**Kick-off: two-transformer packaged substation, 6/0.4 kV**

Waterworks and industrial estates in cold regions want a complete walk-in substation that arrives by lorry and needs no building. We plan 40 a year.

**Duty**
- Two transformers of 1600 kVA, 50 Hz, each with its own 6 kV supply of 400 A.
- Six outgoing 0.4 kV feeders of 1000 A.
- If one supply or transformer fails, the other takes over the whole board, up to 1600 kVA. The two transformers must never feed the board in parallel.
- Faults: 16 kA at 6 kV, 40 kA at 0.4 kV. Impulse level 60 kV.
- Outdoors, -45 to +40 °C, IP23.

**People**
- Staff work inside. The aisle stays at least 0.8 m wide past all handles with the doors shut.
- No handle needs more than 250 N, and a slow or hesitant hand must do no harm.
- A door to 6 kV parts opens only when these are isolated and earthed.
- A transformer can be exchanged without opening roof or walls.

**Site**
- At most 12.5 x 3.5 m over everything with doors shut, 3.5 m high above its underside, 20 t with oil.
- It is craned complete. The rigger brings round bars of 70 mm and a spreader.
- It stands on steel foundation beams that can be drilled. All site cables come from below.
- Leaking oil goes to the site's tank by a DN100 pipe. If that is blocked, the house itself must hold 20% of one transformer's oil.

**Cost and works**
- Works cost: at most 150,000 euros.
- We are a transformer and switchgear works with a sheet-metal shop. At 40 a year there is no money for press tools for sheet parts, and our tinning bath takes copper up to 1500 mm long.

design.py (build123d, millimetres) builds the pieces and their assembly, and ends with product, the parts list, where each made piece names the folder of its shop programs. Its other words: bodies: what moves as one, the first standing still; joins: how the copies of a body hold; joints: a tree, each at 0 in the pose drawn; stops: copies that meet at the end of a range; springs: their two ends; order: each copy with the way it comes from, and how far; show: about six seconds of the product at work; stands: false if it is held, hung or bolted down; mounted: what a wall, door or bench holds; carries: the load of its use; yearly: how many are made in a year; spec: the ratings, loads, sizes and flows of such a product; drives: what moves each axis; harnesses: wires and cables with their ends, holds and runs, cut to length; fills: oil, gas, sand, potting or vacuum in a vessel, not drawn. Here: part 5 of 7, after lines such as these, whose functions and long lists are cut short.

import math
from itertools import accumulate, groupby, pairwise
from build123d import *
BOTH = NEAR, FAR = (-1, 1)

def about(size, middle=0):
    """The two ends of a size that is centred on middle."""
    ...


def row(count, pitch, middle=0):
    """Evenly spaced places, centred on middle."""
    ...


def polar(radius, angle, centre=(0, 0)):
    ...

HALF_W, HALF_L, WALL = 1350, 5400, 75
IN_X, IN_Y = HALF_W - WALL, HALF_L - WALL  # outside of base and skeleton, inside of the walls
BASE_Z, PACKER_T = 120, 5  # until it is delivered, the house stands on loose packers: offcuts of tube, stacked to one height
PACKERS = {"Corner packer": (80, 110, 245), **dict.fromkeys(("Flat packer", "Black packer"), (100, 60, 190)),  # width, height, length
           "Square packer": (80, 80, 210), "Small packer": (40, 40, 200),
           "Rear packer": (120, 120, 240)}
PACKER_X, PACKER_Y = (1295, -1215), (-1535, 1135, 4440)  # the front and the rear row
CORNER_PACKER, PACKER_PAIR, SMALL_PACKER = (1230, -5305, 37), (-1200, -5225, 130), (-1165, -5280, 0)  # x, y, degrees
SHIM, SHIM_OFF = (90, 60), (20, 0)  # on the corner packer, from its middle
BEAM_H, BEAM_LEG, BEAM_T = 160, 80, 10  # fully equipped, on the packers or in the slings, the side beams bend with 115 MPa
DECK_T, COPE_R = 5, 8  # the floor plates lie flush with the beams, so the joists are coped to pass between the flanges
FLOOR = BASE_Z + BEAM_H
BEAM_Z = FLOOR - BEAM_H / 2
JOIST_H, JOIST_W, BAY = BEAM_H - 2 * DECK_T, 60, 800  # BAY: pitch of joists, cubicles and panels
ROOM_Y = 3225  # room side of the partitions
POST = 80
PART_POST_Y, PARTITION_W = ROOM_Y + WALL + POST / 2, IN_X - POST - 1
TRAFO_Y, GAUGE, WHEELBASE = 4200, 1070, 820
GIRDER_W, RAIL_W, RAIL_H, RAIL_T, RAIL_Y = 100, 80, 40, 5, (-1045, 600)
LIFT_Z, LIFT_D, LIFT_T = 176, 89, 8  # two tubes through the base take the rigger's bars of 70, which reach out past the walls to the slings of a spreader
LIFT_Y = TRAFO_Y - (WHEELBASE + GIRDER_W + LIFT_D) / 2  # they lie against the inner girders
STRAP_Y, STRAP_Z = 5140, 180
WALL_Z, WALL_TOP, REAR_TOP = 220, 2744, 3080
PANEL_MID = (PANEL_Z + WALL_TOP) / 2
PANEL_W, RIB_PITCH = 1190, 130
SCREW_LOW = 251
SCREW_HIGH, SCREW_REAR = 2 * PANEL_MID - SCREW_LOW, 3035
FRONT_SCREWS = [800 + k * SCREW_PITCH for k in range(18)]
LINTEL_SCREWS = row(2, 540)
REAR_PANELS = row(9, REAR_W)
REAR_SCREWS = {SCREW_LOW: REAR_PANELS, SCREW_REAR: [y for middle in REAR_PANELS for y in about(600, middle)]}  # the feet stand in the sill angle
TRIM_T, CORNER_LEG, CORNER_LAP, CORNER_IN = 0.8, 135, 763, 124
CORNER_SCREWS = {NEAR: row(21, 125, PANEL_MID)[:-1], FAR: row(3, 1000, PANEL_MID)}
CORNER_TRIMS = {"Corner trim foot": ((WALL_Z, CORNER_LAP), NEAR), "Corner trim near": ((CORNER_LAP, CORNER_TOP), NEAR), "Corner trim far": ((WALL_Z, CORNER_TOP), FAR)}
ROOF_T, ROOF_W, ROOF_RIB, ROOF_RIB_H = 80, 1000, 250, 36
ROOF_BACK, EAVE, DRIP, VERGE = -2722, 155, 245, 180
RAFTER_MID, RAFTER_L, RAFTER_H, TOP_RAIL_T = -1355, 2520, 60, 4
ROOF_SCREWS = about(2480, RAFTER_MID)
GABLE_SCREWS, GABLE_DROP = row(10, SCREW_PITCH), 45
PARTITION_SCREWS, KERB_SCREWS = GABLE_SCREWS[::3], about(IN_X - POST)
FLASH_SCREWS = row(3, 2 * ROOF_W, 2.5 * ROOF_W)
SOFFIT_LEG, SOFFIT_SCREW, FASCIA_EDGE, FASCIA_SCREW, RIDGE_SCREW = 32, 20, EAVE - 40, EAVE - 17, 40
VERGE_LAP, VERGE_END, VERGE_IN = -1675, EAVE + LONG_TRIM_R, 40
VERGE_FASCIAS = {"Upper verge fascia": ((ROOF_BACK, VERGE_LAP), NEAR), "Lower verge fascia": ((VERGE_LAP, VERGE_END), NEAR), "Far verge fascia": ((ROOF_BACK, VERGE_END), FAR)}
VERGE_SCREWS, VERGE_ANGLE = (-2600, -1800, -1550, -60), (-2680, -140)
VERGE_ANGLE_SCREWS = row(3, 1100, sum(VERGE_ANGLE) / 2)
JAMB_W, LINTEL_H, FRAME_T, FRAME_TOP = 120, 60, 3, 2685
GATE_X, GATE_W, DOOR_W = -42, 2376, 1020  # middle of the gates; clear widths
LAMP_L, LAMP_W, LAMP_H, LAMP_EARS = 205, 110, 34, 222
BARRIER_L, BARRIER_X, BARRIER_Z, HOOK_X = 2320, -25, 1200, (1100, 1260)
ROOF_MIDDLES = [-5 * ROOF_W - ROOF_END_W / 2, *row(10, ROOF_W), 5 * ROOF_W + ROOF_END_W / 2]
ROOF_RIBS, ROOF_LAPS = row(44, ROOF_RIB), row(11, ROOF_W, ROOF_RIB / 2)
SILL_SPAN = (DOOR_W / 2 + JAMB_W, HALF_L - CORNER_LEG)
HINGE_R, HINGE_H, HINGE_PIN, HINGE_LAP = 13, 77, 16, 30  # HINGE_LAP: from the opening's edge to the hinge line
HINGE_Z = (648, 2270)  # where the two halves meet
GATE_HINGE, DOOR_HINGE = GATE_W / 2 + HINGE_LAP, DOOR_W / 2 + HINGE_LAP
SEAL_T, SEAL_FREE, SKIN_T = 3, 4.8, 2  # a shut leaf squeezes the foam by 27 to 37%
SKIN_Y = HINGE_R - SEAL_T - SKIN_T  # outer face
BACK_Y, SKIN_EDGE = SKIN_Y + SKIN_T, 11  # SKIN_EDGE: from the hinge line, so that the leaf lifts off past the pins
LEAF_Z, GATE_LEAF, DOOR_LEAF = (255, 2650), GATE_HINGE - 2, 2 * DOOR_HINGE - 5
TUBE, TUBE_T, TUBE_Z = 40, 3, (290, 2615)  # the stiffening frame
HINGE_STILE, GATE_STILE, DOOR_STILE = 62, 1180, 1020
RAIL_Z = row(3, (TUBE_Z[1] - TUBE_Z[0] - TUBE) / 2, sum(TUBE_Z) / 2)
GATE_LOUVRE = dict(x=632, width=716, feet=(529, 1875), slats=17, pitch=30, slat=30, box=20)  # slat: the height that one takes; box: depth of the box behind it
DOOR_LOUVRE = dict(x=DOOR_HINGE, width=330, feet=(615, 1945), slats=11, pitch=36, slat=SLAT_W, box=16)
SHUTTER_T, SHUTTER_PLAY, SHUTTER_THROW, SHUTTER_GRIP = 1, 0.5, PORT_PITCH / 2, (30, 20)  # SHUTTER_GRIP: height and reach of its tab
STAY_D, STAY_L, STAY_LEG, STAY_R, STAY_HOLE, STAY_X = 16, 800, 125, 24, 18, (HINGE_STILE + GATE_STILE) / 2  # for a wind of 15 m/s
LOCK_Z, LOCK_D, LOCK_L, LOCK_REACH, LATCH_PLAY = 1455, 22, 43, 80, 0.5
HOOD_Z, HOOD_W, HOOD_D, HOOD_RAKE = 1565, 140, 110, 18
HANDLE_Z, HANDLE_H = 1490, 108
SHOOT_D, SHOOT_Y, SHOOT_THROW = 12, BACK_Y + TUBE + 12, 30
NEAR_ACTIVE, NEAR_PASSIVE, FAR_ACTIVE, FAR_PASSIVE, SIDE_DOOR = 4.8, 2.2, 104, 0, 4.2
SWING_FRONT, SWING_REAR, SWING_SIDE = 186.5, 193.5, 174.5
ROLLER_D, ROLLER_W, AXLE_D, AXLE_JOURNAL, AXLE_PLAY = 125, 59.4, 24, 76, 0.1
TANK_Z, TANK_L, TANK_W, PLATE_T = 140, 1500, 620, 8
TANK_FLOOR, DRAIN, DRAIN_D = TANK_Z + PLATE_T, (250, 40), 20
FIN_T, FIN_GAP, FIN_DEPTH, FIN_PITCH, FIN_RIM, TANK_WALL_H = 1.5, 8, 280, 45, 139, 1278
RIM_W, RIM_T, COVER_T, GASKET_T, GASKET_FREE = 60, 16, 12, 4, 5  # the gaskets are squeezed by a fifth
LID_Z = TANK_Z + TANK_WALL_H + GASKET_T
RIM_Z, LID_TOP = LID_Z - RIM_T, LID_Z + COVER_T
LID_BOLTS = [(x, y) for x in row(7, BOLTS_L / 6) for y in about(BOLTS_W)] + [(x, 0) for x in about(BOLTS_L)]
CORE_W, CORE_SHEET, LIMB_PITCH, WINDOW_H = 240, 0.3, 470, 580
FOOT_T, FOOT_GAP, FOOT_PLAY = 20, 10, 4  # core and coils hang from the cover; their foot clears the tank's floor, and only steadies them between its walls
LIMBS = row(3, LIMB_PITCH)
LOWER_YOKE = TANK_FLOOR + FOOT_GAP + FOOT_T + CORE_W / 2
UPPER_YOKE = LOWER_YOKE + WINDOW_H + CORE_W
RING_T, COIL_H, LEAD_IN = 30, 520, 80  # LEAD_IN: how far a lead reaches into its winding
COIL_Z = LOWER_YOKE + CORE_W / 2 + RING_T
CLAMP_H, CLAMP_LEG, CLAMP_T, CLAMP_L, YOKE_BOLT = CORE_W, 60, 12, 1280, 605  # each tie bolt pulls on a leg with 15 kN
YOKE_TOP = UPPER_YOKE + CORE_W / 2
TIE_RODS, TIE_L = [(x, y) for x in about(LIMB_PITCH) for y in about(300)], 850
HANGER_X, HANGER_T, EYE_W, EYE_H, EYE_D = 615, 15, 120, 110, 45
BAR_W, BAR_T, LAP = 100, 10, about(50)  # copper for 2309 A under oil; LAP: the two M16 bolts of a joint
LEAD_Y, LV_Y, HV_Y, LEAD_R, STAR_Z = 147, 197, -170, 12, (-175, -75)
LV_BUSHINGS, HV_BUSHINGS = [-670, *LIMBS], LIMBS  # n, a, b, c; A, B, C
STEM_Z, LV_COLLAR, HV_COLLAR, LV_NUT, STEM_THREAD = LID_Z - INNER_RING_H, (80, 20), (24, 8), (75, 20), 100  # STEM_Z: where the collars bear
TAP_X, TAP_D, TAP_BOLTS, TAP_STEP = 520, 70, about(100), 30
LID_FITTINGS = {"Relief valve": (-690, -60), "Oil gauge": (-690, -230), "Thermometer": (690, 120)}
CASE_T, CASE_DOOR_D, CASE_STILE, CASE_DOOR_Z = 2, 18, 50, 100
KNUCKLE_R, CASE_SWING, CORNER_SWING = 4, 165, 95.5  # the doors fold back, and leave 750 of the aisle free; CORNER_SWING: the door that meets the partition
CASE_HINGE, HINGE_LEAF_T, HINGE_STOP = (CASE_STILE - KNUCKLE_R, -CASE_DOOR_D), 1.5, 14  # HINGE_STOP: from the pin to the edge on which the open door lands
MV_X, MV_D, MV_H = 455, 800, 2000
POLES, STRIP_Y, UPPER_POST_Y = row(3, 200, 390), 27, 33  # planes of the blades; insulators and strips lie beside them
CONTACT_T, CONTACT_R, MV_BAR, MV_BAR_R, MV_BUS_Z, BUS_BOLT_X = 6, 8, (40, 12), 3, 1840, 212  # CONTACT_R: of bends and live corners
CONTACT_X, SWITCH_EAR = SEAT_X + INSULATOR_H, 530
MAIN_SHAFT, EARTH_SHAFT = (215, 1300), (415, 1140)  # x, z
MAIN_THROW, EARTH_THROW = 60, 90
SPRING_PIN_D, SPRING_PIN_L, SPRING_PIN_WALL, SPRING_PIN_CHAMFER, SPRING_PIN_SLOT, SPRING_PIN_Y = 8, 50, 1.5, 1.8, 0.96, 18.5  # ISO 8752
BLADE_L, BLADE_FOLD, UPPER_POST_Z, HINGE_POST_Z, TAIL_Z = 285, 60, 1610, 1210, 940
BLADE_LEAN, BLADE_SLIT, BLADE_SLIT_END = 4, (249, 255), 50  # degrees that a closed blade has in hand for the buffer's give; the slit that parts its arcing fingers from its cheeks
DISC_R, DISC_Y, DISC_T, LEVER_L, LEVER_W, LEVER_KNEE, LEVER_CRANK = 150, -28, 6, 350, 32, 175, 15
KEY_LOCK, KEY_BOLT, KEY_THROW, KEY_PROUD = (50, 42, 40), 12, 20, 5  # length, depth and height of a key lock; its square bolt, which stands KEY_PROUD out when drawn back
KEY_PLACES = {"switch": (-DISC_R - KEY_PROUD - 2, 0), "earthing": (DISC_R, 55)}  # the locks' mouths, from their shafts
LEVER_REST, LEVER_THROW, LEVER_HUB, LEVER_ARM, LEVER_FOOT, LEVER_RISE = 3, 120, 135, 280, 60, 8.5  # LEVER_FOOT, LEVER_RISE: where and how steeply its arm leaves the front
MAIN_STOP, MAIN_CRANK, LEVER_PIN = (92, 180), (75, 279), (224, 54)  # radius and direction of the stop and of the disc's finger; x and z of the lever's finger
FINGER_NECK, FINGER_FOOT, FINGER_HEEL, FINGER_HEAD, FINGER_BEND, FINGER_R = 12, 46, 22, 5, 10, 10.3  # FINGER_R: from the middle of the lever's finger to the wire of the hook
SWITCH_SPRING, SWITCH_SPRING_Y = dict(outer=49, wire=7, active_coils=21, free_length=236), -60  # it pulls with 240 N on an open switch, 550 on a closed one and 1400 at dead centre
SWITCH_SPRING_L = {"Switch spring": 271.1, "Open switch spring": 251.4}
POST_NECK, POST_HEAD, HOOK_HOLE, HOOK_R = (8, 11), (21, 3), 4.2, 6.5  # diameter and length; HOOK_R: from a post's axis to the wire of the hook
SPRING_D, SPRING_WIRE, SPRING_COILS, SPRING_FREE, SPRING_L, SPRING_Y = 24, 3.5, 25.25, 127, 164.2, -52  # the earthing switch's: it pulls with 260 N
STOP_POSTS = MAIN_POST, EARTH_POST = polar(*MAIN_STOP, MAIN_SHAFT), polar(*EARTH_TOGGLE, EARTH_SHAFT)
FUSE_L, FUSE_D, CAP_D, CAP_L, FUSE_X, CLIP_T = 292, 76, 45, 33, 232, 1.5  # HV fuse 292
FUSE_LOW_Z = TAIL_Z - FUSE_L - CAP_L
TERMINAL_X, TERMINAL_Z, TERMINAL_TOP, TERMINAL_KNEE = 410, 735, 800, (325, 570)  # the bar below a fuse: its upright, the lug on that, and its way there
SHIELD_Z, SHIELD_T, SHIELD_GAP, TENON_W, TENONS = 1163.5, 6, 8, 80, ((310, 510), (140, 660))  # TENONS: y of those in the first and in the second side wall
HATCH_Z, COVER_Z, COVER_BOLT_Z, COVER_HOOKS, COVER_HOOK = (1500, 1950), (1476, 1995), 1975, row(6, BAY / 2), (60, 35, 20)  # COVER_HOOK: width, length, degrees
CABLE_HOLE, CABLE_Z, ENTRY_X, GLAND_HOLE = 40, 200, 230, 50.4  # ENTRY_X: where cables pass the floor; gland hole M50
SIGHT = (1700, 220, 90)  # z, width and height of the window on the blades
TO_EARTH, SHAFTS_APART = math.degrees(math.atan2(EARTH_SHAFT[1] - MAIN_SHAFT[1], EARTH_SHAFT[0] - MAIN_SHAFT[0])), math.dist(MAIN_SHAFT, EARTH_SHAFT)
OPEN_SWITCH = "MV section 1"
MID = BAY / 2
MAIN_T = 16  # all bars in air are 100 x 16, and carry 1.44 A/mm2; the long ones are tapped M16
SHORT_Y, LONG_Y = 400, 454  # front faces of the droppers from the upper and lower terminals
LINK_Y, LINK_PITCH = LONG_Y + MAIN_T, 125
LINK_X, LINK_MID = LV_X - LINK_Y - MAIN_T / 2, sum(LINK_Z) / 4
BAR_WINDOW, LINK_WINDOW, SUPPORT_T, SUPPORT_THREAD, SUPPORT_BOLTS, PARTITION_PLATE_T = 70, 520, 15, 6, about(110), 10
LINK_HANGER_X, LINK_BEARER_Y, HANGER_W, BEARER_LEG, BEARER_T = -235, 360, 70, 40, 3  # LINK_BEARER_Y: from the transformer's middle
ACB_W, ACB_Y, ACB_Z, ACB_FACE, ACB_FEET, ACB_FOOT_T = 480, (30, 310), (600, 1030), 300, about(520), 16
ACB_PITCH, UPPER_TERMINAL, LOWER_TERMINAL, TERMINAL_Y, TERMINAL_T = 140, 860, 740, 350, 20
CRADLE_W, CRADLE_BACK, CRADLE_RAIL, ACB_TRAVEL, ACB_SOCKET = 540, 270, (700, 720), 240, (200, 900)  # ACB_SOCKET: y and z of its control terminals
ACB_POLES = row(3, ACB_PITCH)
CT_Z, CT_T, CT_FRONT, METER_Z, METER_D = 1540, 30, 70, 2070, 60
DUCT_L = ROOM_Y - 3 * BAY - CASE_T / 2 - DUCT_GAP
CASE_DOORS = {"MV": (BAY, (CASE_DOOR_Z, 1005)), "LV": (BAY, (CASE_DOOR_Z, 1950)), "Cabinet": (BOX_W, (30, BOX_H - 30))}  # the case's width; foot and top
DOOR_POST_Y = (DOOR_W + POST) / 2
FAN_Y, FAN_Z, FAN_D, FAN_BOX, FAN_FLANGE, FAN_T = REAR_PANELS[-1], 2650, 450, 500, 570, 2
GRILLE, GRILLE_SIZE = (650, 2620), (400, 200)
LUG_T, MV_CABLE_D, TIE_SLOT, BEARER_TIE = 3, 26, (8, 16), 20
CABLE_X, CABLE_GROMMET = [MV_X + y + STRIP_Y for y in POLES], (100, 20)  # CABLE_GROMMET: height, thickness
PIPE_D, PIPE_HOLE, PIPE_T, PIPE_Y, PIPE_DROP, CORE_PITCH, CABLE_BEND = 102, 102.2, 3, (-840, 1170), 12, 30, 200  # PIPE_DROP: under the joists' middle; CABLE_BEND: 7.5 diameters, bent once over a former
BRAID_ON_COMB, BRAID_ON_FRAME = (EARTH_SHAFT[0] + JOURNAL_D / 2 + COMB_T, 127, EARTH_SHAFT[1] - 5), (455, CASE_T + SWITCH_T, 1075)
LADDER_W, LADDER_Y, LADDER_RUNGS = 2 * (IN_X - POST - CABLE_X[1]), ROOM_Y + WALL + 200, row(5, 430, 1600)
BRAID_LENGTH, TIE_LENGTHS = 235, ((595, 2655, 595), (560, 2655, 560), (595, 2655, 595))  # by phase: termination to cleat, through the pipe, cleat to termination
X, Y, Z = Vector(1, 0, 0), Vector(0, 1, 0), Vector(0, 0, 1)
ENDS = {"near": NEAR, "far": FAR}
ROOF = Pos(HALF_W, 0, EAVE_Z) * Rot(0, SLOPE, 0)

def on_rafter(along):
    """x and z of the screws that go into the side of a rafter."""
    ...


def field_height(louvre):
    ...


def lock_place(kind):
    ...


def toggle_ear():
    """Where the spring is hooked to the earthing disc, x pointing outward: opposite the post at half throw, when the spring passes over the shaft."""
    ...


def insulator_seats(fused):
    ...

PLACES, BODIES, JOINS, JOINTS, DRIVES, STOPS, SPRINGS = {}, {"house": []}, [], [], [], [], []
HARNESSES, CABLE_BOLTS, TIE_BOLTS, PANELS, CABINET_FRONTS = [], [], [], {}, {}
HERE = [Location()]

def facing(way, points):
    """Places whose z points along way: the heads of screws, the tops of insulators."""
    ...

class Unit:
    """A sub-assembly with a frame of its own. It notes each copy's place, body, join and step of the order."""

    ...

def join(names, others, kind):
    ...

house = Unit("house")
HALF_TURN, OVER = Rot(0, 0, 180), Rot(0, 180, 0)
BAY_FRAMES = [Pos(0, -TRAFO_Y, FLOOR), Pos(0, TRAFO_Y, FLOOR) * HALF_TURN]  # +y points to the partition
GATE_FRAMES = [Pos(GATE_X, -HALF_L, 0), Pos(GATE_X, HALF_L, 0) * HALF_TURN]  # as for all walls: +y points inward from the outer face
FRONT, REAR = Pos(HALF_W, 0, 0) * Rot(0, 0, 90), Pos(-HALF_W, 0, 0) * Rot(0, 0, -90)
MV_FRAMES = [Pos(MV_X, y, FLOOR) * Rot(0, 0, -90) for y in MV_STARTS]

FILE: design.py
def lay_packers():
    """Gives the top ones of the front and of the rear row."""
    corner, pair, small = (Pos(x, y, 0) * Rot(0, 0, angle) for x, y, angle in (CORNER_PACKER, PACKER_PAIR, SMALL_PACKER))

    def stack(lower, spots, upper, spot):
        under = [name for place in spots for name in house.put(lower, [place], Z * 200)]
        top = house.put(upper, [Pos(0, 0, PACKERS[lower][1]) * spot], Z * 200)
        join(top * len(under), under, "rests")
        return top

    front = stack("Corner packer", [corner], "Shim", corner * Pos(*SHIM_OFF))
    for piece, y in zip(("Flat packer", "Flat packer", "Black packer"), PACKER_Y):
        spot = Pos(PACKER_X[0], y, 0)
        front += stack(piece, [spot], piece, spot)
    rear = stack("Square packer", [pair * Pos(0, y, 0) for y in about(PACKERS["Square packer"][0])], "Small packer", small)
    return front, rear + house.put("Rear packer", [Pos(PACKER_X[1], y, 0) for y in PACKER_Y], Z * 200)


def build_base():
    front_packers, rear_packers = lay_packers()
    rear = house.put("Rear beam", [Pos(-IN_X, 0, BEAM_Z) * HALF_TURN], Z * 200)
    join(rear * len(rear_packers), rear_packers, "rests")
    middle = Unit("middle joists")
    pipe = middle.put("Cable pipe", [Pos(CABLE_X[1], 0, BEAM_Z - PIPE_DROP)])
    joists = [joist for y in row(3, -BAY) for joist in middle.put("Pipe joist", [Pos(0, y, BEAM_Z)], Y * (PIPE_Y[0] - y - 100), weld=pipe)]
    house.mount(middle, X * 150)
    joists += house.put("Joist", [Pos(0, y, BEAM_Z) for y in row(9, BAY) if abs(y) > BAY], X * 150)
    join(joists, rear, "weld")
    girders = house.put("Girder", [Pos(0, y, BEAM_Z) for s in BOTH for y in about(WHEELBASE, s * TRAFO_Y)], X * 150, weld=rear)
    front = house.put("Front beam", [Pos(IN_X, 0, BEAM_Z)], X * 150)
    join(front * len(front_packers), front_packers, "rests")
    join(joists + girders, front, "weld")
    join(house.put("Lifting tube", [Pos(0, s * LIFT_Y, LIFT_Z) for s in BOTH], X * 2 * HALF_W, weld=front), rear, "weld")
    for end in BOTH:
        join(house.put("End beam", [Pos(0, end * IN_Y, BEAM_Z) * Rot(0, 0, end * 90)], Y * end * 150, weld=front), rear, "weld")
    for piece, turn in (("Front floor pan", Location()), ("Rear floor pan", HALF_TURN)):
        pan_half = house.put(piece, [Pos(0, 0, BASE_Z + DECK_T) * turn], Z * -3, (turn * Pos(-250, 0, 0)).position, Z * -200, weld=joists[1:2])
    for mark, y in zip("ABCCDCBA", row(8, BAY)):
        house.put(f"Floor wool {mark}", [Pos(0, y, BEAM_Z)], Z * 200, glue=pan_half)
    house.put("Front deck", [Pos(0, 0, FLOOR)], Z * 50, weld=front)
    house.put("Rear deck", [Pos(0, 0, FLOOR) * HALF_TURN], Z * 50, weld=rear)
    for k, frame in enumerate(BAY_FRAMES):
        bay = house.within(frame)
        tray = bay.put("Oil tray", [Pos(0, 0, -BEAM_H / 2)], Z * 200, weld=[girders[2 * k]])
        join(tray, [girders[2 * k + 1]], "weld")
        bay.put("Drain stub", facing(-Z, [(0, 0, 12.5 - (BEAM_H + JOIST_H) / 2)]), Z * -150, weld=tray)
        floor = bay.put("Bay floor", HERE, Z * 50)
        join(girders[2 * k:2 * k + 2], floor, "weld")
        rails = bay.put("Rail", [Pos(x, 0, 0) for x in about(GAUGE)], Z * 50, weld=floor)
        join(rails, bay.put("Buffer bar", [Pos(0, (WHEELBASE + ROLLER_D) / 2, RAIL_H)], Z * 50), "weld")
    house.put("Earth strap", [Pos(IN_X, s * STRAP_Y, STRAP_Z) for s in BOTH], X * 150, weld=front)
    house.within(FRONT).put("Front sill angle", [Pos(s * sum(SILL_SPAN) / 2, WALL, WALL_Z) for s in BOTH], Z * 200, weld=front)
    for end in BOTH:
        house.within(REAR).put("Rear sill angle", [Pos(end * IN_Y / 2, WALL, WALL_Z)], Z * 200, weld=rear)


def build_skeleton():
    x, corner = IN_X - POST / 2, IN_Y - POST / 2
    front = house.put("Front post", [Pos(x, s * y, FLOOR) for y in (corner, PART_POST_Y) for s in BOTH], Z * 100, weld=["Front beam-1"])
    front += house.put("Door post", [Pos(x, s * DOOR_POST_Y, FLOOR) for s in BOTH], Z * 100, weld=["Front beam-1"])
    rear = house.put("Rear post", [Pos(-x, y, FLOOR) for y in (-corner, corner, -PART_POST_Y, PART_POST_Y, 0)], Z * 2600, weld=["Rear beam-1"])
    for k, (name, end) in enumerate(ENDS.items()):
        outward, inward = (Location(), HALF_TURN)[::-end]  # turn a drilled face toward the gable, or toward the room
        low = house.put(f"Front top rail {name}", HERE, Z * 500)
        high = house.put(f"Rear top rail {name}", HERE, Z * 500)
        join(front[k::2], low, "weld")
        join([rear[k], rear[k + 2], rear[4]], high, "weld")
        for piece, y, turn in (("Rafter", PART_POST_Y, inward), ("Link bearer", TRAFO_Y - LINK_BEARER_Y, outward),
                               ("Cable bearer", TRAFO_Y + end * BEARER_TIE, Location()), ("Rafter", corner, outward)):
            join(house.put(piece, [ROOF * Pos(RAFTER_MID, end * y, 0) * turn], Y * end * (HALF_L + 100 - y), weld=low), high, "weld")
        join(house.put("Kerb", [Pos(0, end * PART_POST_Y, FLOOR) * inward], Z * 100, Y * end * 2300, weld=[front[k + 2]]), [rear[k + 2]], "weld")
        house.put("Cable ladder", [Pos(CABLE_X[1], end * LADDER_Y, 0) * outward], Y * end * 2200, weld=[front[k + 2]])
        house.put("Barrier hook", [Pos(s * sum(HOOK_X) / 2, end * (IN_Y - POST), FLOOR + BARRIER_Z) * outward for s in BOTH], Y * end * -100, weld=[rear[k], front[k]])
        gate, beam = house.within(GATE_FRAMES[k]), [f"End beam-{k + 1}"]
        side = (GATE_W + JAMB_W) / 2
        jambs = gate.put("Jamb", [Pos(side, 0, FRAME_TOP) * OVER if end == FAR else Pos(-side, 0, WALL_Z)], Y * -100, weld=[rear[k]])
        jambs += gate.put(f"Corner jamb {name}", [Pos(-end * side, 0, WALL_Z)], Y * -100, weld=[front[k]])
        build_lintels(gate, "Gate sill", "Gate lintel", jambs, beam)
    door, side = house.within(FRONT), (DOOR_W + JAMB_W) / 2
    jambs = door.put("Jamb", [Pos(-side, 0, WALL_Z)], Y * -300, weld=front[4:5]) + door.put("Strike jamb", [Pos(side, 0, WALL_Z)], Y * -300, weld=front[5:])
    build_lintels(door, "Door lintel", "Door lintel", jambs, ["Front beam-1"])


def build_lintels(wall, sill, head, jambs, beam):
    lintels = wall.put(sill, [Pos(0, 0, FLOOR)], Y * -300, weld=beam) + wall.put(head, [Pos(0, 0, FRAME_TOP - LINTEL_H) * OVER], Y * -300)
    for jamb in jambs:
        join(lintels, [jamb], "weld")


def build_partitions():
    for end in BOTH:
        for piece in ("Rear partition panel", "Front partition panel"):
            panel = house.put(piece, [Pos(0, end * (ROOM_Y + WALL / 2) - WALL / 2, 0)], Z * 2900)
        screws = on_rafter(PARTITION_SCREWS) + [(x, FLOOR + 30) for x in KERB_SCREWS]
        house.screw("Panel screw", [(x, end * ROOM_Y, z) for x, z in screws], Y * -end, 120)
        partition(end).put("Cable grommet", [Pos(end * CABLE_X[1], 0, FLOOR + CABLE_Z)], Y * -100, glue=panel)
        partition(end).put("Transfer grille", [Pos(end * GRILLE[0], 0, GRILLE[1])], Y * -150, glue=panel)  # fire sealant


def build_walls():
    front, rear, lift = house.within(FRONT), house.within(REAR), (Z * 150, Y * -300)
    for end, marks, turn in ((-1, "ABCD", Location()), (1, "FBCE", OVER)):
        for k, mark in enumerate(marks):
            front.put(f"Front panel {mark}", [Pos(end * (IN_Y - k * PANEL_W), 0, PANEL_MID) * turn], *lift)
    front.put("Lintel panel", [Pos(0, 0, FRAME_TOP)], Y * -300)
    screws = [(s * x, 0, z) for s in BOTH for x in FRONT_SCREWS for z in (SCREW_LOW, SCREW_HIGH)] + [(x, 0, SCREW_HIGH) for x in LINTEL_SCREWS]
    front.screw("Panel screw", screws, -Y, 120)
    for x in REAR_PANELS:
        rear.put("Fan panel" if abs(x) == FAN_Y else "Rear panel", [Pos(x, 0, 0)], *lift)
    rear.screw("Panel screw", [(x, 0, z) for z, places in REAR_SCREWS.items() for x in places], -Y, 120)
    for end in BOTH:
        for mark in "ABC":
            house.put(f"Gable panel {mark}", [Pos(0, end * (HALF_L - WALL / 2) - WALL / 2, 0)], Y * end * 150)
        house.screw("Panel screw", [(x, end * HALF_L, z) for x, z in on_rafter(GABLE_SCREWS)], Y * end, 120)


def build_roof():
    roof = house.within(ROOF)
    pieces = ["Roof end panel far", *["Roof panel"] * 10, "Roof end panel near"]
    panels = [panel for piece, y in zip(pieces, reversed(ROOF_MIDDLES)) for panel in roof.put(piece, [Pos(0, y, 0)], Z * 500)]
    join(panels[1:], panels[:-1], "glue")  # the butyl tape in each lap
    roof.screw("Roof screw", [(x, y, ROOF_T + ROOF_RIB_H) for x in ROOF_SCREWS for y in ROOF_LAPS], Z, 160)
    roof.screw("Panel screw", [(x, end * ROOF_MIDDLES[-1], ROOF_T) for x in ROOF_SCREWS for end in BOTH], Z, 120)
    for piece, (_, end) in CORNER_TRIMS.items():
        house.put(piece, [Pos(HALF_W, end * HALF_L, 0)], Y * end * 400)
    for name, end in ENDS.items():
        house.screw("Jamb screw", [(HALF_W - CORNER_IN, end * (HALF_L + TRIM_T), z) for z in CORNER_SCREWS[end]], Y * end)
        house.screw("Trim screw", [(HALF_W + TRIM_T, end * (HALF_L - CORNER_IN), z) for z in CORNER_SCREWS[end]], X)
        roof.put(f"Eave angle {name}", HERE, X * 300)
        roof.put("Verge angle", [Pos(sum(VERGE_ANGLE) / 2, end * HALF_L, 0) * Rot(0, 0, 90 + 90 * end)], Y * end * 300)
        roof.put(f"Eave fascia {name}", HERE, X * 200)
        for piece in (piece for piece, (_, gable) in VERGE_FASCIAS.items() if gable == end):
            roof.put(piece, [Pos(0, end * (HALF_L + VERGE), 0)], Y * end * 150)
        roof.put(f"Ridge flashing {name}", HERE, X * -200)
        screws = [(x, y) for x in (SOFFIT_SCREW, FASCIA_SCREW) for y in FLASH_SCREWS]
        screws += [(x, HALF_L + VERGE - VERGE_IN) for x in VERGE_SCREWS] + [(x, HALF_L + SOFFIT_SCREW) for x in VERGE_ANGLE_SCREWS]
        roof.screw("Trim screw", [(x, end * y, -TRIM_T) for x, y in screws], -Z, 25)
        roof.screw("Trim screw", [(ROOF_BACK - TRIM_T, end * y, RIDGE_SCREW) for y in FLASH_SCREWS], -X)


def fit_lamp(wall, x, z):
    base, _ = wall.put_pair("Lamp base", "Lamp glass", Pos(x, 0, z) * Rot(90, 0, 0), None, Y * -300)
    wall.screw("Trim screw", [(u, -3, z) for u in about(LAMP_EARS, x)], -Y, 120)
    return base


def fit_shutter(leaf, name, kind, spot, depth):
    """Drawn open."""
    shutter = leaf.put(f"{kind} shutter", [spot], Y * 100, body=name)
    box = leaf.put(f"{kind} vent box", [spot], Y * 100, weld=leaf.skin)
    leaf.joint(name, "slide", spot.position + Y * (depth - SKIN_T), X, (0, SHUTTER_THROW), holds_by=shutter + leaf.skin)
    STOPS.append({"joint": name, "at": SHUTTER_THROW, "between": shutter + box})


def build_leaf(wall, name, hinge, jamb, skin, kind, opened, swing, hand=1, **more):
    """Welds the hinge pins to the jamb, and the leaf on the bench. hand: 1 if it is hinged on the left."""
    louvre, stile = (GATE_LOUVRE, GATE_STILE) if kind == "Gate" else (DOOR_LOUVRE, DOOR_STILE)
    wall.put("Hinge pin", [Pos(-hand * hinge, -HINGE_R, z) for z in HINGE_Z], Y * -300, weld=[jamb])
    wall.joint(name, "hinge", (-hand * hinge, -HINGE_R, HINGE_Z[0]), Z * -hand, (-opened, swing - opened), lifts_off=True, **more)
    leaf = Unit(name, wall.frame * Pos(-hand * hinge, -HINGE_R, 0) * Rot(0, 0, -hand * opened), name)
    leaf.jamb, leaf.outward = jamb, Vector(wall.way(-Y))
    leaf.turn = {"at": leaf.point(0, 0, 0), "axis": [0, 0, -hand], "angle": 90 - opened} if opened < 90 else None  # it is hung standing open
    leaf.skin = leaf.put(skin, HERE)
    leaf.put("Stile", [Pos(hand * HINGE_STILE, BACK_Y, 0)], Y * 100, weld=leaf.skin)
    leaf.stile = leaf.put("Lock stile" if hand > 0 else "Stile", [Pos(hand * stile, BACK_Y, 0)], Y * 100, weld=leaf.skin)
    leaf.rails = leaf.put(f"{kind} rail", [Pos(hand * (HINGE_STILE + stile) / 2, BACK_Y, z) for z in RAIL_Z], Y * 100, weld=leaf.skin)
    join(leaf.rails, leaf.stile, "weld")
    for level, z in zip(("lower", "upper"), louvre["feet"]):
        if (kind, level) == ("Gate", "upper"):  # the transformer's heat leaves here all the year
            leaf.put("Gate mesh", [Pos(hand * louvre["x"], BACK_Y, z)], Y * 100, weld=leaf.skin)
        else:
            fit_shutter(leaf, f"{name} {level} shutter", kind, Pos(hand * louvre["x"], BACK_Y, z + field_height(louvre) / 2), louvre["box"])
    plates = leaf.put("Hinge plate", [Pos(hand * (HINGE_R + 22.5), SKIN_Y, z) for z in HINGE_Z], Y * -100, weld=leaf.skin)
    leaf.put("Hinge barrel", [Pos(0, 0, z) for z in HINGE_Z], X * hand * -100, weld=plates)
    return leaf


def fit_lock(leaf, name, x, **more):
    spot = Pos(x, SKIN_Y, LOCK_Z) * Rot(0, 90, 0)
    case, plug = leaf.put("Door lock case", [spot], Y * -200) + leaf.put("Door lock plug", [spot], Y * 100, body=name)  # only its tongue comes from behind
    leaf.joint(name, "hinge", (x, SKIN_Y, LOCK_Z), Y, (-90, 0), holds_by=[plug, case], **more)


def build_gate(k, end, active_open, passive_open):
    wall, face, out = house.within(GATE_FRAMES[k]), SKIN_Y, Y * -200
    jambs, swings = [f"Jamb-{k + 1}", f"Corner jamb {end}-1"], [SWING_REAR, SWING_FRONT]
    first, second = f"{end} active leaf", f"{end} passive leaf"
    active = build_leaf(wall, first, GATE_HINGE, jambs[k], "Active leaf skin", "Gate", active_open, swings[k], after={second: -passive_open})
    strip = active.put("Astragal", [Pos(GATE_LEAF, face, 0)], out, weld=active.skin)
    active.put("Hasp", [Pos(GATE_LEAF + 20, face - SKIN_T, HOOD_Z)], out, weld=strip)
    active.put("Lock hood", [Pos(GATE_LEAF - 20 + HOOD_W / 2, face - SKIN_T, 0)], out, weld=strip)
    active.put("Door handle", [Pos(1082, face, HANDLE_Z) * OVER], out, weld=active.skin)
    active.put("Bay plate", [Pos(GATE_LEAF / 2, face, 1525)], out, glue=active.skin)
    fit_lock(active, f"{end} gate lock", GATE_STILE, after={second: -passive_open, first: -active_open})
    bolts = {f"{end} lower bolt": (TUBE_Z[0], 1), f"{end} upper bolt": (TUBE_Z[1], -1)}
    passive = build_leaf(wall, second, GATE_HINGE, jambs[1 - k], "Passive leaf skin", "Gate", passive_open, swings[1 - k], -1,
                         after={first: max(90 - active_open, 0)})
    passive.put("Hasp", [Pos(32 - GATE_LEAF, face, HOOD_Z) * OVER], out, weld=passive.skin)
    passive.put("Door handle", [Pos(-1010, face, HANDLE_Z)], out, weld=passive.skin)
    for bolt, (z, way) in bolts.items():
        spot = Pos(-GATE_STILE, SHOOT_Y, z) * Rot(0, 90 - 90 * way, 0)
        pair = passive.put_pair("Shoot bolt case", "Shoot bolt", spot, bolt, Y * 100, weld=passive.stile)
        passive.joint(bolt, "slide", (-GATE_STILE, SHOOT_Y, z), Z * way, (-SHOOT_THROW, 0), holds_by=pair, after={second: -passive_open})
    for leaf, hand in ((active, 1), (passive, -1)):
        leaf.put("Warning sign", [Pos(hand * GATE_LEAF / 2, face, 1645)], out, glue=leaf.skin)
        leaf.put("Gate stay", [Pos(hand * STAY_X, BACK_Y + TUBE / 2, RAIL_Z[1] - TUBE / 2 + TUBE_T)], Z * 60, Y * 100, rests=leaf.rails[1:2])
    return [passive, active]


def build_side_door():
    wall, face, out = house.within(FRONT), SKIN_Y, Y * -200
    door = build_leaf(wall, "side door", DOOR_HINGE, "Jamb-3", "Side door skin", "Door", SIDE_DOOR, SWING_SIDE)
    door.put("Hasp", [Pos(DOOR_LEAF - 6, face, HOOD_Z)], out, weld=door.skin)
    wall.put("Hasp", [Pos(DOOR_HINGE + 4, 0, HOOD_Z) * OVER], out, weld=["Strike jamb-1"])
    door.put("Lock hood", [Pos(DOOR_LEAF - 25, face, 0)], out, weld=door.skin)
    door.put("Door handle", [Pos(840, face, HANDLE_Z) * OVER], out, weld=door.skin)
    for piece, x, z in (("Warning sign", DOOR_HINGE, 1710), ("Room plate", DOOR_HINGE, 1632), ("Rating plate", 930, 2522)):
        door.put(piece, [Pos(x, face, z)], out, glue=door.skin)
    fit_lock(door, "side door lock", DOOR_STILE, after={"side door": -SIDE_DOOR})
    return [door]


def build_cover(name, frame, leads):
    """With its bushings, the tap switch and the fittings. Gives the cover, the high-voltage bushings and the switch as well."""
    lid = Unit(f"{name} cover", frame)
    cover = lid.put("Tank cover", [Pos(0, 0, LID_Z)])
    lid.put("Cover insert", [Pos(0, 0, LID_Z)], Z * 50, weld=cover)
    lid.put("Stud ring", [Pos(x, HV_Y, LID_TOP) for x in HV_BUSHINGS], Z * 50, weld=cover)
    bushings = lid.put("HV bushing", [Pos(x, HV_Y, LID_TOP) for x in HV_BUSHINGS], Z * 450)
    lid.put("LV porcelain", [Pos(x, LV_Y, LID_TOP) for x in LV_BUSHINGS], Z * 450)
    lid.put("LV stem", [Pos(x, LV_Y, STEM_Z) for x in LV_BUSHINGS], Z * -450, weld=leads)
    switch, knob = lid.put_pair("Tap switch", "Tap knob", Pos(TAP_X, 0, LID_TOP), f"{name} taps", Z * -250)
    lid.screw("Bolt M8x25", [(TAP_X, y, LID_TOP) for y in TAP_BOLTS], Z)
    lid.joint(f"{name} taps", "hinge", (TAP_X, 0, LID_TOP), Z, about(4 * TAP_STEP), holds_by=[knob, switch])
    for piece, at in LID_FITTINGS.items():
        lid.put(piece, [Pos(*at, LID_TOP)], Z * 500)
    return lid, cover, bushings, switch


def build_active_part(name, frame):
    """Core and coils, hung from the cover and joined to its bushings."""
    part, seats = Unit(name, frame), [Pos(x, 0, COIL_Z) for x in LIMBS]
    core = part.put("Core yoke", [Pos(0, 0, LOWER_YOKE)])
    limbs = part.put("Core middle limb", [Pos(0, 0, LOWER_YOKE)], Z * 300, glue=core)  # laced in and varnished
    limbs += part.put("Core outer limb", [turn * Pos(LIMB_PITCH, 0, LOWER_YOKE) for turn in (HALF_TURN, Location())], Z * 300, glue=core)

    def clamp_yoke(piece, z, way):
        clamps = part.put(piece, [turn * Pos(0, CORE_W / 2, z) for turn in (HALF_TURN, Location())], way * 500)
        for side in BOTH:
            part.screw("Bolt M16x280", [(side * YOKE_BOLT, side * (CORE_W / 2 + CLAMP_T), z)], Y * side, 320)
        return clamps

    lower = clamp_yoke("Lower yoke clamp", LOWER_YOKE, -Z)
    join(lower, part.put("Core foot", [Pos(0, 0, TANK_FLOOR + FOOT_GAP)], Z * -120), "glue")
    # Glue only keeps plates and coils in their places; the tie bolts press them.
    plates = part.put("Pressure plate", [Pos(0, 0, COIL_Z - RING_T)], Z * 900, glue=core)
    star = part.put("Star bar", [Pos(0, 0, COIL_Z)], Y * 200)
    coils = {piece: part.put(piece, seats, Z * 900, glue=plates) for piece in ("Core tube", "LV winding", "Coil barrier", "HV winding")}
    join(coils["LV winding"], star, "weld")
    leads = part.put("LV lead", [seat * Pos(0, 0, COIL_H) for seat in seats], Z * 300, weld=coils["LV winding"])
    plates += part.put("Pressure plate", [Pos(0, 0, COIL_Z + COIL_H)], Z * 500, glue=coils["HV winding"][:1])
    yoke = part.put("Core yoke", [Pos(0, 0, UPPER_YOKE) * OVER], Z * 500)
    join(limbs, yoke, "glue")
    upper = clamp_yoke("Yoke clamp", UPPER_YOKE, Z)
    part.screw("Tie bolt", [(x, y, YOKE_TOP) for x, y in TIE_RODS], Z, 1000)
    hangers = part.put("Hanger", [Pos(s * HANGER_X, 0, YOKE_TOP) for s in BOTH], Z * 150, weld=upper[:1])
    join(hangers, upper[1:], "weld")
    neutral = part.put("Neutral lead", [Pos(LV_BUSHINGS[0], LV_Y, COIL_Z)], X * -200, weld=star)
    lid, cover, stems, switch = build_cover(name, frame, neutral + leads)
    part.mount(lid, Z * 300)
    join(hangers, cover, "weld")
    for phase in range(3):
        wire_phase(part, phase, coils["HV winding"], plates, stems[phase], switch)
    earth_core(part, yoke[0], upper[1])
    return part


def build_transformer(k):
    name, frame = f"transformer {k + 1}", BAY_FRAMES[k] * Pos(0, 0, RAIL_T)
    tank = Unit(name, frame)
    bottom = tank.put("Tank bottom", [Pos(0, 0, TANK_Z)])
    skids = tank.put("Skid", [Pos(x, 0, TANK_Z) for x in about(GAUGE)], Z * -100, weld=bottom)
    walls = []
    for piece, angle in (("Tank side wall", 0), ("Tank drain wall", 180), ("Tank end wall", 90), ("Tank end wall", 270)):
        along, out = (TANK_W, TANK_L) if angle % 180 else (TANK_L + 2 * FIN_T, TANK_W)
        walls += tank.put(piece, [Rot(0, 0, angle) * Pos(-along / 2, out / 2, TANK_Z)], Vector(polar(400, angle + 90)), weld=bottom)
        stay = Rot(0, 0, angle) * Pos(0, (out + FIN_DEPTH) / 2, TANK_Z + TANK_WALL_H / 2)
        tank.put("End fin stay" if angle % 180 else "Side fin stay", [stay], Vector(polar(400, angle + 90)), weld=walls[-1:])  # to the fins' upper seams
    for side in walls[:2]:
        join(walls[2:], [side], "weld")
    join(walls, tank.put("Tank rim", [Pos(0, 0, RIM_Z)], Z * 50), "weld")
    tank.put("Drain valve", facing(-Y, [(DRAIN[0], -TANK_W / 2 - FIN_T, TANK_Z + DRAIN[1])]), Y * -400, weld=walls[1:2])
    tank.put("Roller", facing(X, [(x, y, ROLLER_D / 2) for x in about(GAUGE) for y in about(WHEELBASE)]), Z * -150)
    axles = tank.put("Roller axle", facing(X, [(0, y, ROLLER_D / 2) for y in about(WHEELBASE)]), X * 1700, weld=skids[:1])
    join(axles, skids[1:], "weld")
    tank.put("Tank gasket", [Pos(0, 0, LID_Z - GASKET_T)], Z * 50)
    tank.mount(build_active_part(f"T{k + 1}", frame), Z * 1400)
    tank.screw("Bolt M12x30", [(x, y, LID_TOP) for x, y in LID_BOLTS], Z)
    return tank


def hang_case_door(case, name, kind, piece, front, swing=CASE_SWING, onward=(), **more):
    (x, z), foot, leaf, lock = lock_place(kind), CASE_DOORS[kind][1][0], f"{name} door", f"{name} lock"
    bench, spot = Unit(leaf, case.frame, leaf), Pos(x, -CASE_DOOR_D, z)
    door = bench.put(piece, HERE)
    pair = bench.put("Cam lock barrel", [spot], Y * -60, snap=door)
    pair += bench.put("Cam lock plug", [spot * Rot(0, 90, 0)], Y * 60, body=lock)  # only its tongue comes from behind
    bench.joint(lock, "hinge", spot.position, Y, (-90, 0), holds_by=pair)
    case.mount(bench, Y * -200, *onward)
    _, sleeve = case.put_pair(f"{kind} hinge rod", f"{kind} hinge sleeve", Pos(*CASE_HINGE, foot + 50), leaf, Y * -200, weld=front)
    join(door, [sleeve], "weld")
    case.joint(leaf, "hinge", (*CASE_HINGE, foot + 200), -Z, (0, swing), **more)

def fit_switch_drive(case, name, is_open):
    """Lever and disc turn opposite ways; the spring between them keeps each against an end of its slot."""
    main, hand, axis = f"{name} switch", f"{name} lever", Pos(MAIN_SHAFT[0], 0, MAIN_SHAFT[1])
    on_lever, on_disc = axis * Rot(0, -LEVER_REST - LEVER_THROW * is_open, 0), axis * Rot(0, MAIN_THROW * is_open, 0)
    on_shaft, seat = on_disc * Rot(0, BLADE_LEAN, 0), [(MAIN_POST[0], 0, MAIN_POST[1])]
    blades = case.put("Switch blade", [on_shaft * Pos(0, y, 0) for y in POLES], X * BAY, body=main)
    shaft = case.put("Main shaft", [on_shaft], Y * -900, body=main)
    join(blades, shaft, "glue")  # the flats drive them; a retaining compound takes up the play
    lever = case.put("Main lever", [on_lever], Y * -100, body=hand)
    crank = Unit(f"{name} crank", case.frame, main)
    hub = crank.put("Crank hub", [on_shaft])
    disc = crank.put("Main handle", [on_disc], Y * -100, weld=hub)
    case.mount(crank, Y * -150)
    join(case.put("Cross pin", [on_shaft * Pos(0, SPRING_PIN_Y, SPRING_PIN_L / 2)], Plane(on_shaft).z_dir * 60, X * BAY, body=main, press=hub), shaft, "press")
    buffer = case.put("Stop buffer", facing(-Y, seat), Y * -100)
    case.screw("Switch stop", seat, -Y, 100)
    first, last = ((spot * Pos(x, SWITCH_SPRING_Y, z)).position for spot, (x, z) in ((on_lever, LEVER_PIN), (on_disc, polar(*MAIN_CRANK))))
    along, state = (last - first).normalized(), list(SWITCH_SPRING_L)[is_open]
    start = first - along * FINGER_R
    spring, = case.put(state, [Plane(start, Y.cross(along), along).location], Y * -100, body=hand)
    SPRINGS.append({"copy": spring, "from": [hand, case.point(*start)], "to": [main, case.point(*(start + along * SWITCH_SPRING_L[state]))]})
    for joint, way, throw, piece in ((hand, -Y, LEVER_THROW, lever), (main, Y, MAIN_THROW, disc)):
        span = (-throw, 0) if is_open else (0, throw)
        case.joint(joint, "hinge", axis.position, way, span, **({"after": shared_key() | {f"{main} key": -KEY_THROW}} if is_open else {}))
        STOPS.extend({"joint": joint, "at": at, "between": piece + buffer} for at in span)


def fit_earth_handle(case, name, rod, **more):
    """The handle, and the spring that throws it from dead centre against either stop."""
    spot, fixed = Pos(EARTH_SHAFT[0], 0, EARTH_SHAFT[1]), Vector(EARTH_POST[0], 0, EARTH_POST[1])
    along = ((spot * toggle_ear()).position - fixed).normalized()
    disc = case.put("Earth handle", [spot], Y * -100, body=name, weld=rod)
    post = case.put("Stop post", [Plane(fixed, along, -Y).location], Y * -100)
    start = fixed + along * HOOK_R + Y * SPRING_Y
    spring, = case.put("Toggle spring", [Plane(start, Y, along).location], Y * -100)
    SPRINGS.append({"copy": spring, "from": ["house", case.point(*start)], "to": [name, case.point(*(start + along * SPRING_L))]})
    case.joint(name, "hinge", spot.position + Y * CASE_T, Y, (0, EARTH_THROW), **more)
    STOPS.extend({"joint": name, "at": at, "between": disc + post} for at in (0, EARTH_THROW))


def switched_off(name):
    """The values of a cubicle's lever and switch when that is open."""
    return {f"{name} lever": LEVER_THROW * (name != OPEN_SWITCH), f"{name} switch": MAIN_THROW * (name != OPEN_SWITCH)}


def key_freed(k):
    """The values at which the other section's switch gives up its key."""
    other = f"MV section {2 - k}"
    return switched_off(other) | {f"{other} switch key": KEY_THROW * (other != OPEN_SWITCH)}


def shared_key():
    """The values at which an incomer gives up its key to the open section switch."""
    return switched_off("MV incomer 1") | {"MV incomer 1 switch key": KEY_THROW}


def fit_key_locks(case, k, duty, name, front):
    """The tie can be live from either end. A section switch's key comes free only with that switch bolted open; it alone draws the bolt
    of the earthing switch at the other end, and stays trapped there until the earth is off again. The key for an incomer's earthing switch
    comes from the supplier's switch, that for a feeder's from the transformer's air breaker.
    Both incomers and the open section switch share two keys, so that the supplies are never joined; that section switch has a lock for two keys."""
    is_open, locks = name == OPEN_SWITCH, []
    if duty != "feeder":
        locks.append(("switch", MAIN_SHAFT, Location(), KEY_THROW * is_open, switched_off(name) | (shared_key() if is_open else {}), "Two-key" if is_open else "Key"))
    locks.append(("earthing", EARTH_SHAFT, OVER, KEY_THROW, key_freed(k) if duty == "section" else switched_off(name), "Key"))
    for disc, shaft, turn, thrown, after, kind in locks:
        (x, z), key = KEY_PLACES[disc], f"{name} {disc} key"
        lock = case.within(Pos(shaft[0] + x, 0, shaft[1] + z) * turn)
        pair = lock.copies(f"{kind} lock case", HERE) + lock.copies(f"{kind} lock bolt", [Pos(thrown, 0, 0)], key)
        lock.step(pair, X * -(thrown + 2), Y * -150)
        join(pair[:1], front, "weld")
        lock.joint(key, "slide", (0, DISC_Y + DISC_T / 2, 0), X, (-thrown, KEY_THROW - thrown), holds_by=pair, after=after)


def build_cubicle(case, k, duty, side, swing):
    """An air load-break switch with an earthing switch; the poles stand one behind the other, each under its busbar."""
    name, fused = f"MV {duty} {k + 1}", duty == "feeder"
    main, earth, out, by_door = f"{name} switch", f"{name} earthing", X * BAY, (X * 80, Y * -MV_D)

    def poles(x, z, y=STRIP_Y):
        return [(x, pole + y, z) for pole in POLES]

    shell = case.put(f"MV section shell {list(ENDS)[k]}" if duty == "section" else f"MV {duty} shell", HERE, out, weld=side)
    frame = case.put("Fused switch frame" if fused else "Switch frame", HERE, out, weld=shell)
    front = case.put("MV front", HERE, Y * -100, weld=shell)
    join(frame + side, front, "weld")
    axis = Pos(EARTH_SHAFT[0], 0, EARTH_SHAFT[1])
    rod = case.put("Earth shaft", [axis * Rot(0, -TO_EARTH - 90, 0)], Y * -900, body=earth)
    comb, = case.put("Feeder earthing comb" if fused else "Earthing comb", [axis], out, body=earth, weld=rod)
    earth_lead(f"{earth} switch", welded(case, frame[0], BRAID_ON_FRAME, Y), welded(case, comb, BRAID_ON_COMB, X), BRAID_LENGTH, 50,
               case.point(*(Vector(BRAID_ON_FRAME) + (40, 110, -10))), after=comb)
    case.screw("Post insulator", insulator_seats(fused), X, BAY)
    case.put("Hinge contact", [Pos(p) for p in poles(CONTACT_X, 0, 0)], X * 100, Z * 260, out)
    case.put("Upper contact", [Pos(p) for p in poles(CONTACT_X, 0, 0)], out)
    case.screw("Bar bolt M12x25", poles(CONTACT_X + CONTACT_T, HINGE_POST_Z), X)
    case.put("Arc chute", [Pos(p) for p in poles(CONTACT_X + CONTACT_T, UPPER_POST_Z, 0)], out)
    case.screw("Sleeve bolt", poles(CONTACT_X + CONTACT_T, UPPER_POST_Z, UPPER_POST_Y), X)
    if duty == "section":
        TIE_BOLTS.extend(case.screw("Bar bolt M12x25", poles(CONTACT_X + CONTACT_T + LUG_T, TAIL_Z), X, 60, Z * -100, out))
        case.screw("Nut M12", poles(CONTACT_X, TAIL_Z), -X, 40, Y * 70, out)
    if fused:
        case.put("Fuse terminal", [Pos(p) for p in poles(0, 0)], out)
        CABLE_BOLTS.extend(case.screw("Bar bolt M12x20", poles(TERMINAL_X + MV_BAR[1] / 2 + LUG_T, TERMINAL_Z), X))
        clips = [clip for piece, t, z in (("Upper fuse clip", CONTACT_T, TAIL_Z), ("Fuse clip", MV_BAR[1], FUSE_LOW_Z))
                 for clip in case.put(piece, [Pos(p) for p in poles(CONTACT_X + t, z)], *by_door)]
        case.screw("Bar bolt M12x25", poles(CONTACT_X, TAIL_Z), -X, 40, Y * 70, out)
        case.screw("Bar bolt M12x30", poles(CONTACT_X + MV_BAR[1] + CLIP_T, FUSE_LOW_Z), X, 100, Y * -MV_D)
        fuses = case.put("HV fuse", [Pos(p) for p in poles(FUSE_X, (TAIL_Z + FUSE_LOW_Z) / 2)], *by_door)
        join(clips, fuses * 2, "clamp")
    case.put("MV shield", [Pos(0, 0, SHIELD_Z)], out, glue=side)  # sealant in the slots of the walls
    fit_switch_drive(case, name, name == OPEN_SWITCH)
    dead = switched_off(name) | (key_freed(k) if duty == "section" else {}) | {f"{earth} key": -KEY_THROW}
    hang_case_door(case, name, "MV", "MV door", front, swing, after=dead | {earth: EARTH_THROW})
    fit_earth_handle(case, earth, rod, after=dead)
    fit_key_locks(case, k, duty, name, front)
    return shell + front


def build_mv_section(k):
    """Three cubicles on the front wall: the transformer's feeder at the partition, the incomer, the section switch at the door.
    Each is welded, coated and fitted out with one side open; then they are tacked together, and the tacks are touched up."""
    section, walls = Unit(f"6 kV section {k + 1}", MV_FRAMES[k]), []
    first, last = ("MV end side", "MV cable side")[::1 - 2 * k]
    for n, duty in enumerate(("section", "incomer", "feeder")[::1 - 2 * k]):
        case = Unit(f"{duty} cubicle {k + 1}", section.frame * Pos(n * BAY, 0, 0))
        side = case.put("MV inner side" if n else first, HERE)
        join(walls, side, "weld")
        walls = build_cubicle(case, k, duty, side, CORNER_SWING if (k, n) == (1, 0) else CASE_SWING)
        section.mount(case, X * 100)
    bus = Unit(f"6 kV bus {k + 1}", section.frame * Pos(BAY + BUS_BOLT_X, STRIP_Y, MV_BUS_Z))
    spacers = bus.put("MV spacer", [Pos(-BAY / 2, POLES[1], MV_BAR[1] / 2) * Rot(90, 0, 0)])
    bars = bus.put("MV busbar", [Pos(0, y, 0) for y in POLES], X * BAY, glue=spacers)
    join(bars, bus.put("MV spacer", [Pos(BAY / 2, POLES[1], MV_BAR[1] / 2) * Rot(90, 0, 0)], X * BAY), "glue")
    section.mount(bus, Z * 40, X * 3 * BAY)
    section.screw("Bar bolt M12x20", [(n * BAY + BUS_BOLT_X, y + STRIP_Y, MV_BUS_Z - CONTACT_T) for n in range(3) for y in POLES], -Z, 50, Y * 70, X * 3 * BAY)
    join(walls, section.put(last, [Pos(3 * BAY, 0, 0)], X * 100), "weld")
    cover = Unit(f"6 kV cover {k + 1}", section.frame * Pos(1.5 * BAY, 0, 0))
    sheet = cover.put("Busbar cover", HERE)
    cover.put("MV window", [Pos(x, 0, SIGHT[0]) for x in row(3, BAY)], Y * 50, glue=sheet)
    section.mount(cover, Z * 30, Y * -14, Z * 700)
    section.screw("Bolt M6x12", [(x, -CASE_T, COVER_BOLT_Z) for x in about(2 * BAY, 1.5 * BAY)], -Y)
    return section


def build_breaker(case, door, name, lower, order=1):
    """An air breaker whose cradle is bolted to its six droppers on the bench. It draws out through the open door."""
    breaker, bars = Unit(name, case.frame * Pos(MID, 0, 0)), []
    pair = breaker.put_pair("Breaker cradle", "Air breaker", Location(), f"{name} breaker")
    breaker.joint(f"{name} breaker", "slide", (0, ACB_Y[0], sum(CRADLE_RAIL) / 2), -Y, (0, ACB_TRAVEL), comes_out=True, holds_by=pair, after={door: CASE_SWING})
    for z, way, pieces in ((LOWER_TERMINAL, -Z, lower[::order]), (UPPER_TERMINAL + MAIN_T, Z, [f"Bus dropper {mark}" for mark in "ABC"])):
        for x, piece in zip(ACB_POLES, pieces):
            bars += breaker.put(piece, [Pos(x, 0, 0)], Y * 200 if z == LOWER_TERMINAL else Z * 1400)
        breaker.screw("Bar bolt M16x40", [(x + u, TERMINAL_Y, z) for x in ACB_POLES for u in LAP], way, 45)
    if "Incomer" in lower[0]:
        breaker.put("Current transformer", [Pos(x, LONG_Y + MAIN_T / 2, CT_Z) for x in ACB_POLES], Z * 700, clamp=bars[:3])
    case.mount(breaker, X * -BAY)
    case.screw("Bolt M10x20", [(MID + x, sum(ACB_Y) / 2, ACB_Z[0] - 4) for x in ACB_FEET], -Z)


def fit_support(case, piece, x, y, z, side):
    """Bolted to one side of a wall, over its window."""
    case.put(piece, [Pos(x + side * (CASE_T + SUPPORT_T) / 2 - SUPPORT_T / 2, y + MAIN_T / 2, z)], X * side * 40)
    case.screw("Bolt M6x16", [(x - side * CASE_T / 2, y + MAIN_T / 2 + v, z) for v in SUPPORT_BOLTS], X * -side, 30)


def weld_duct(case, x, side, wall):
    for way in BOTH:
        case.put("Duct half", [Pos(x + side * (CASE_T + DUCT_L) / 2, LINK_Y + MAIN_T / 2, LINK_MID) * Rot(90 - 90 * way, 0, 0)], Y * way * 600, weld=wall)
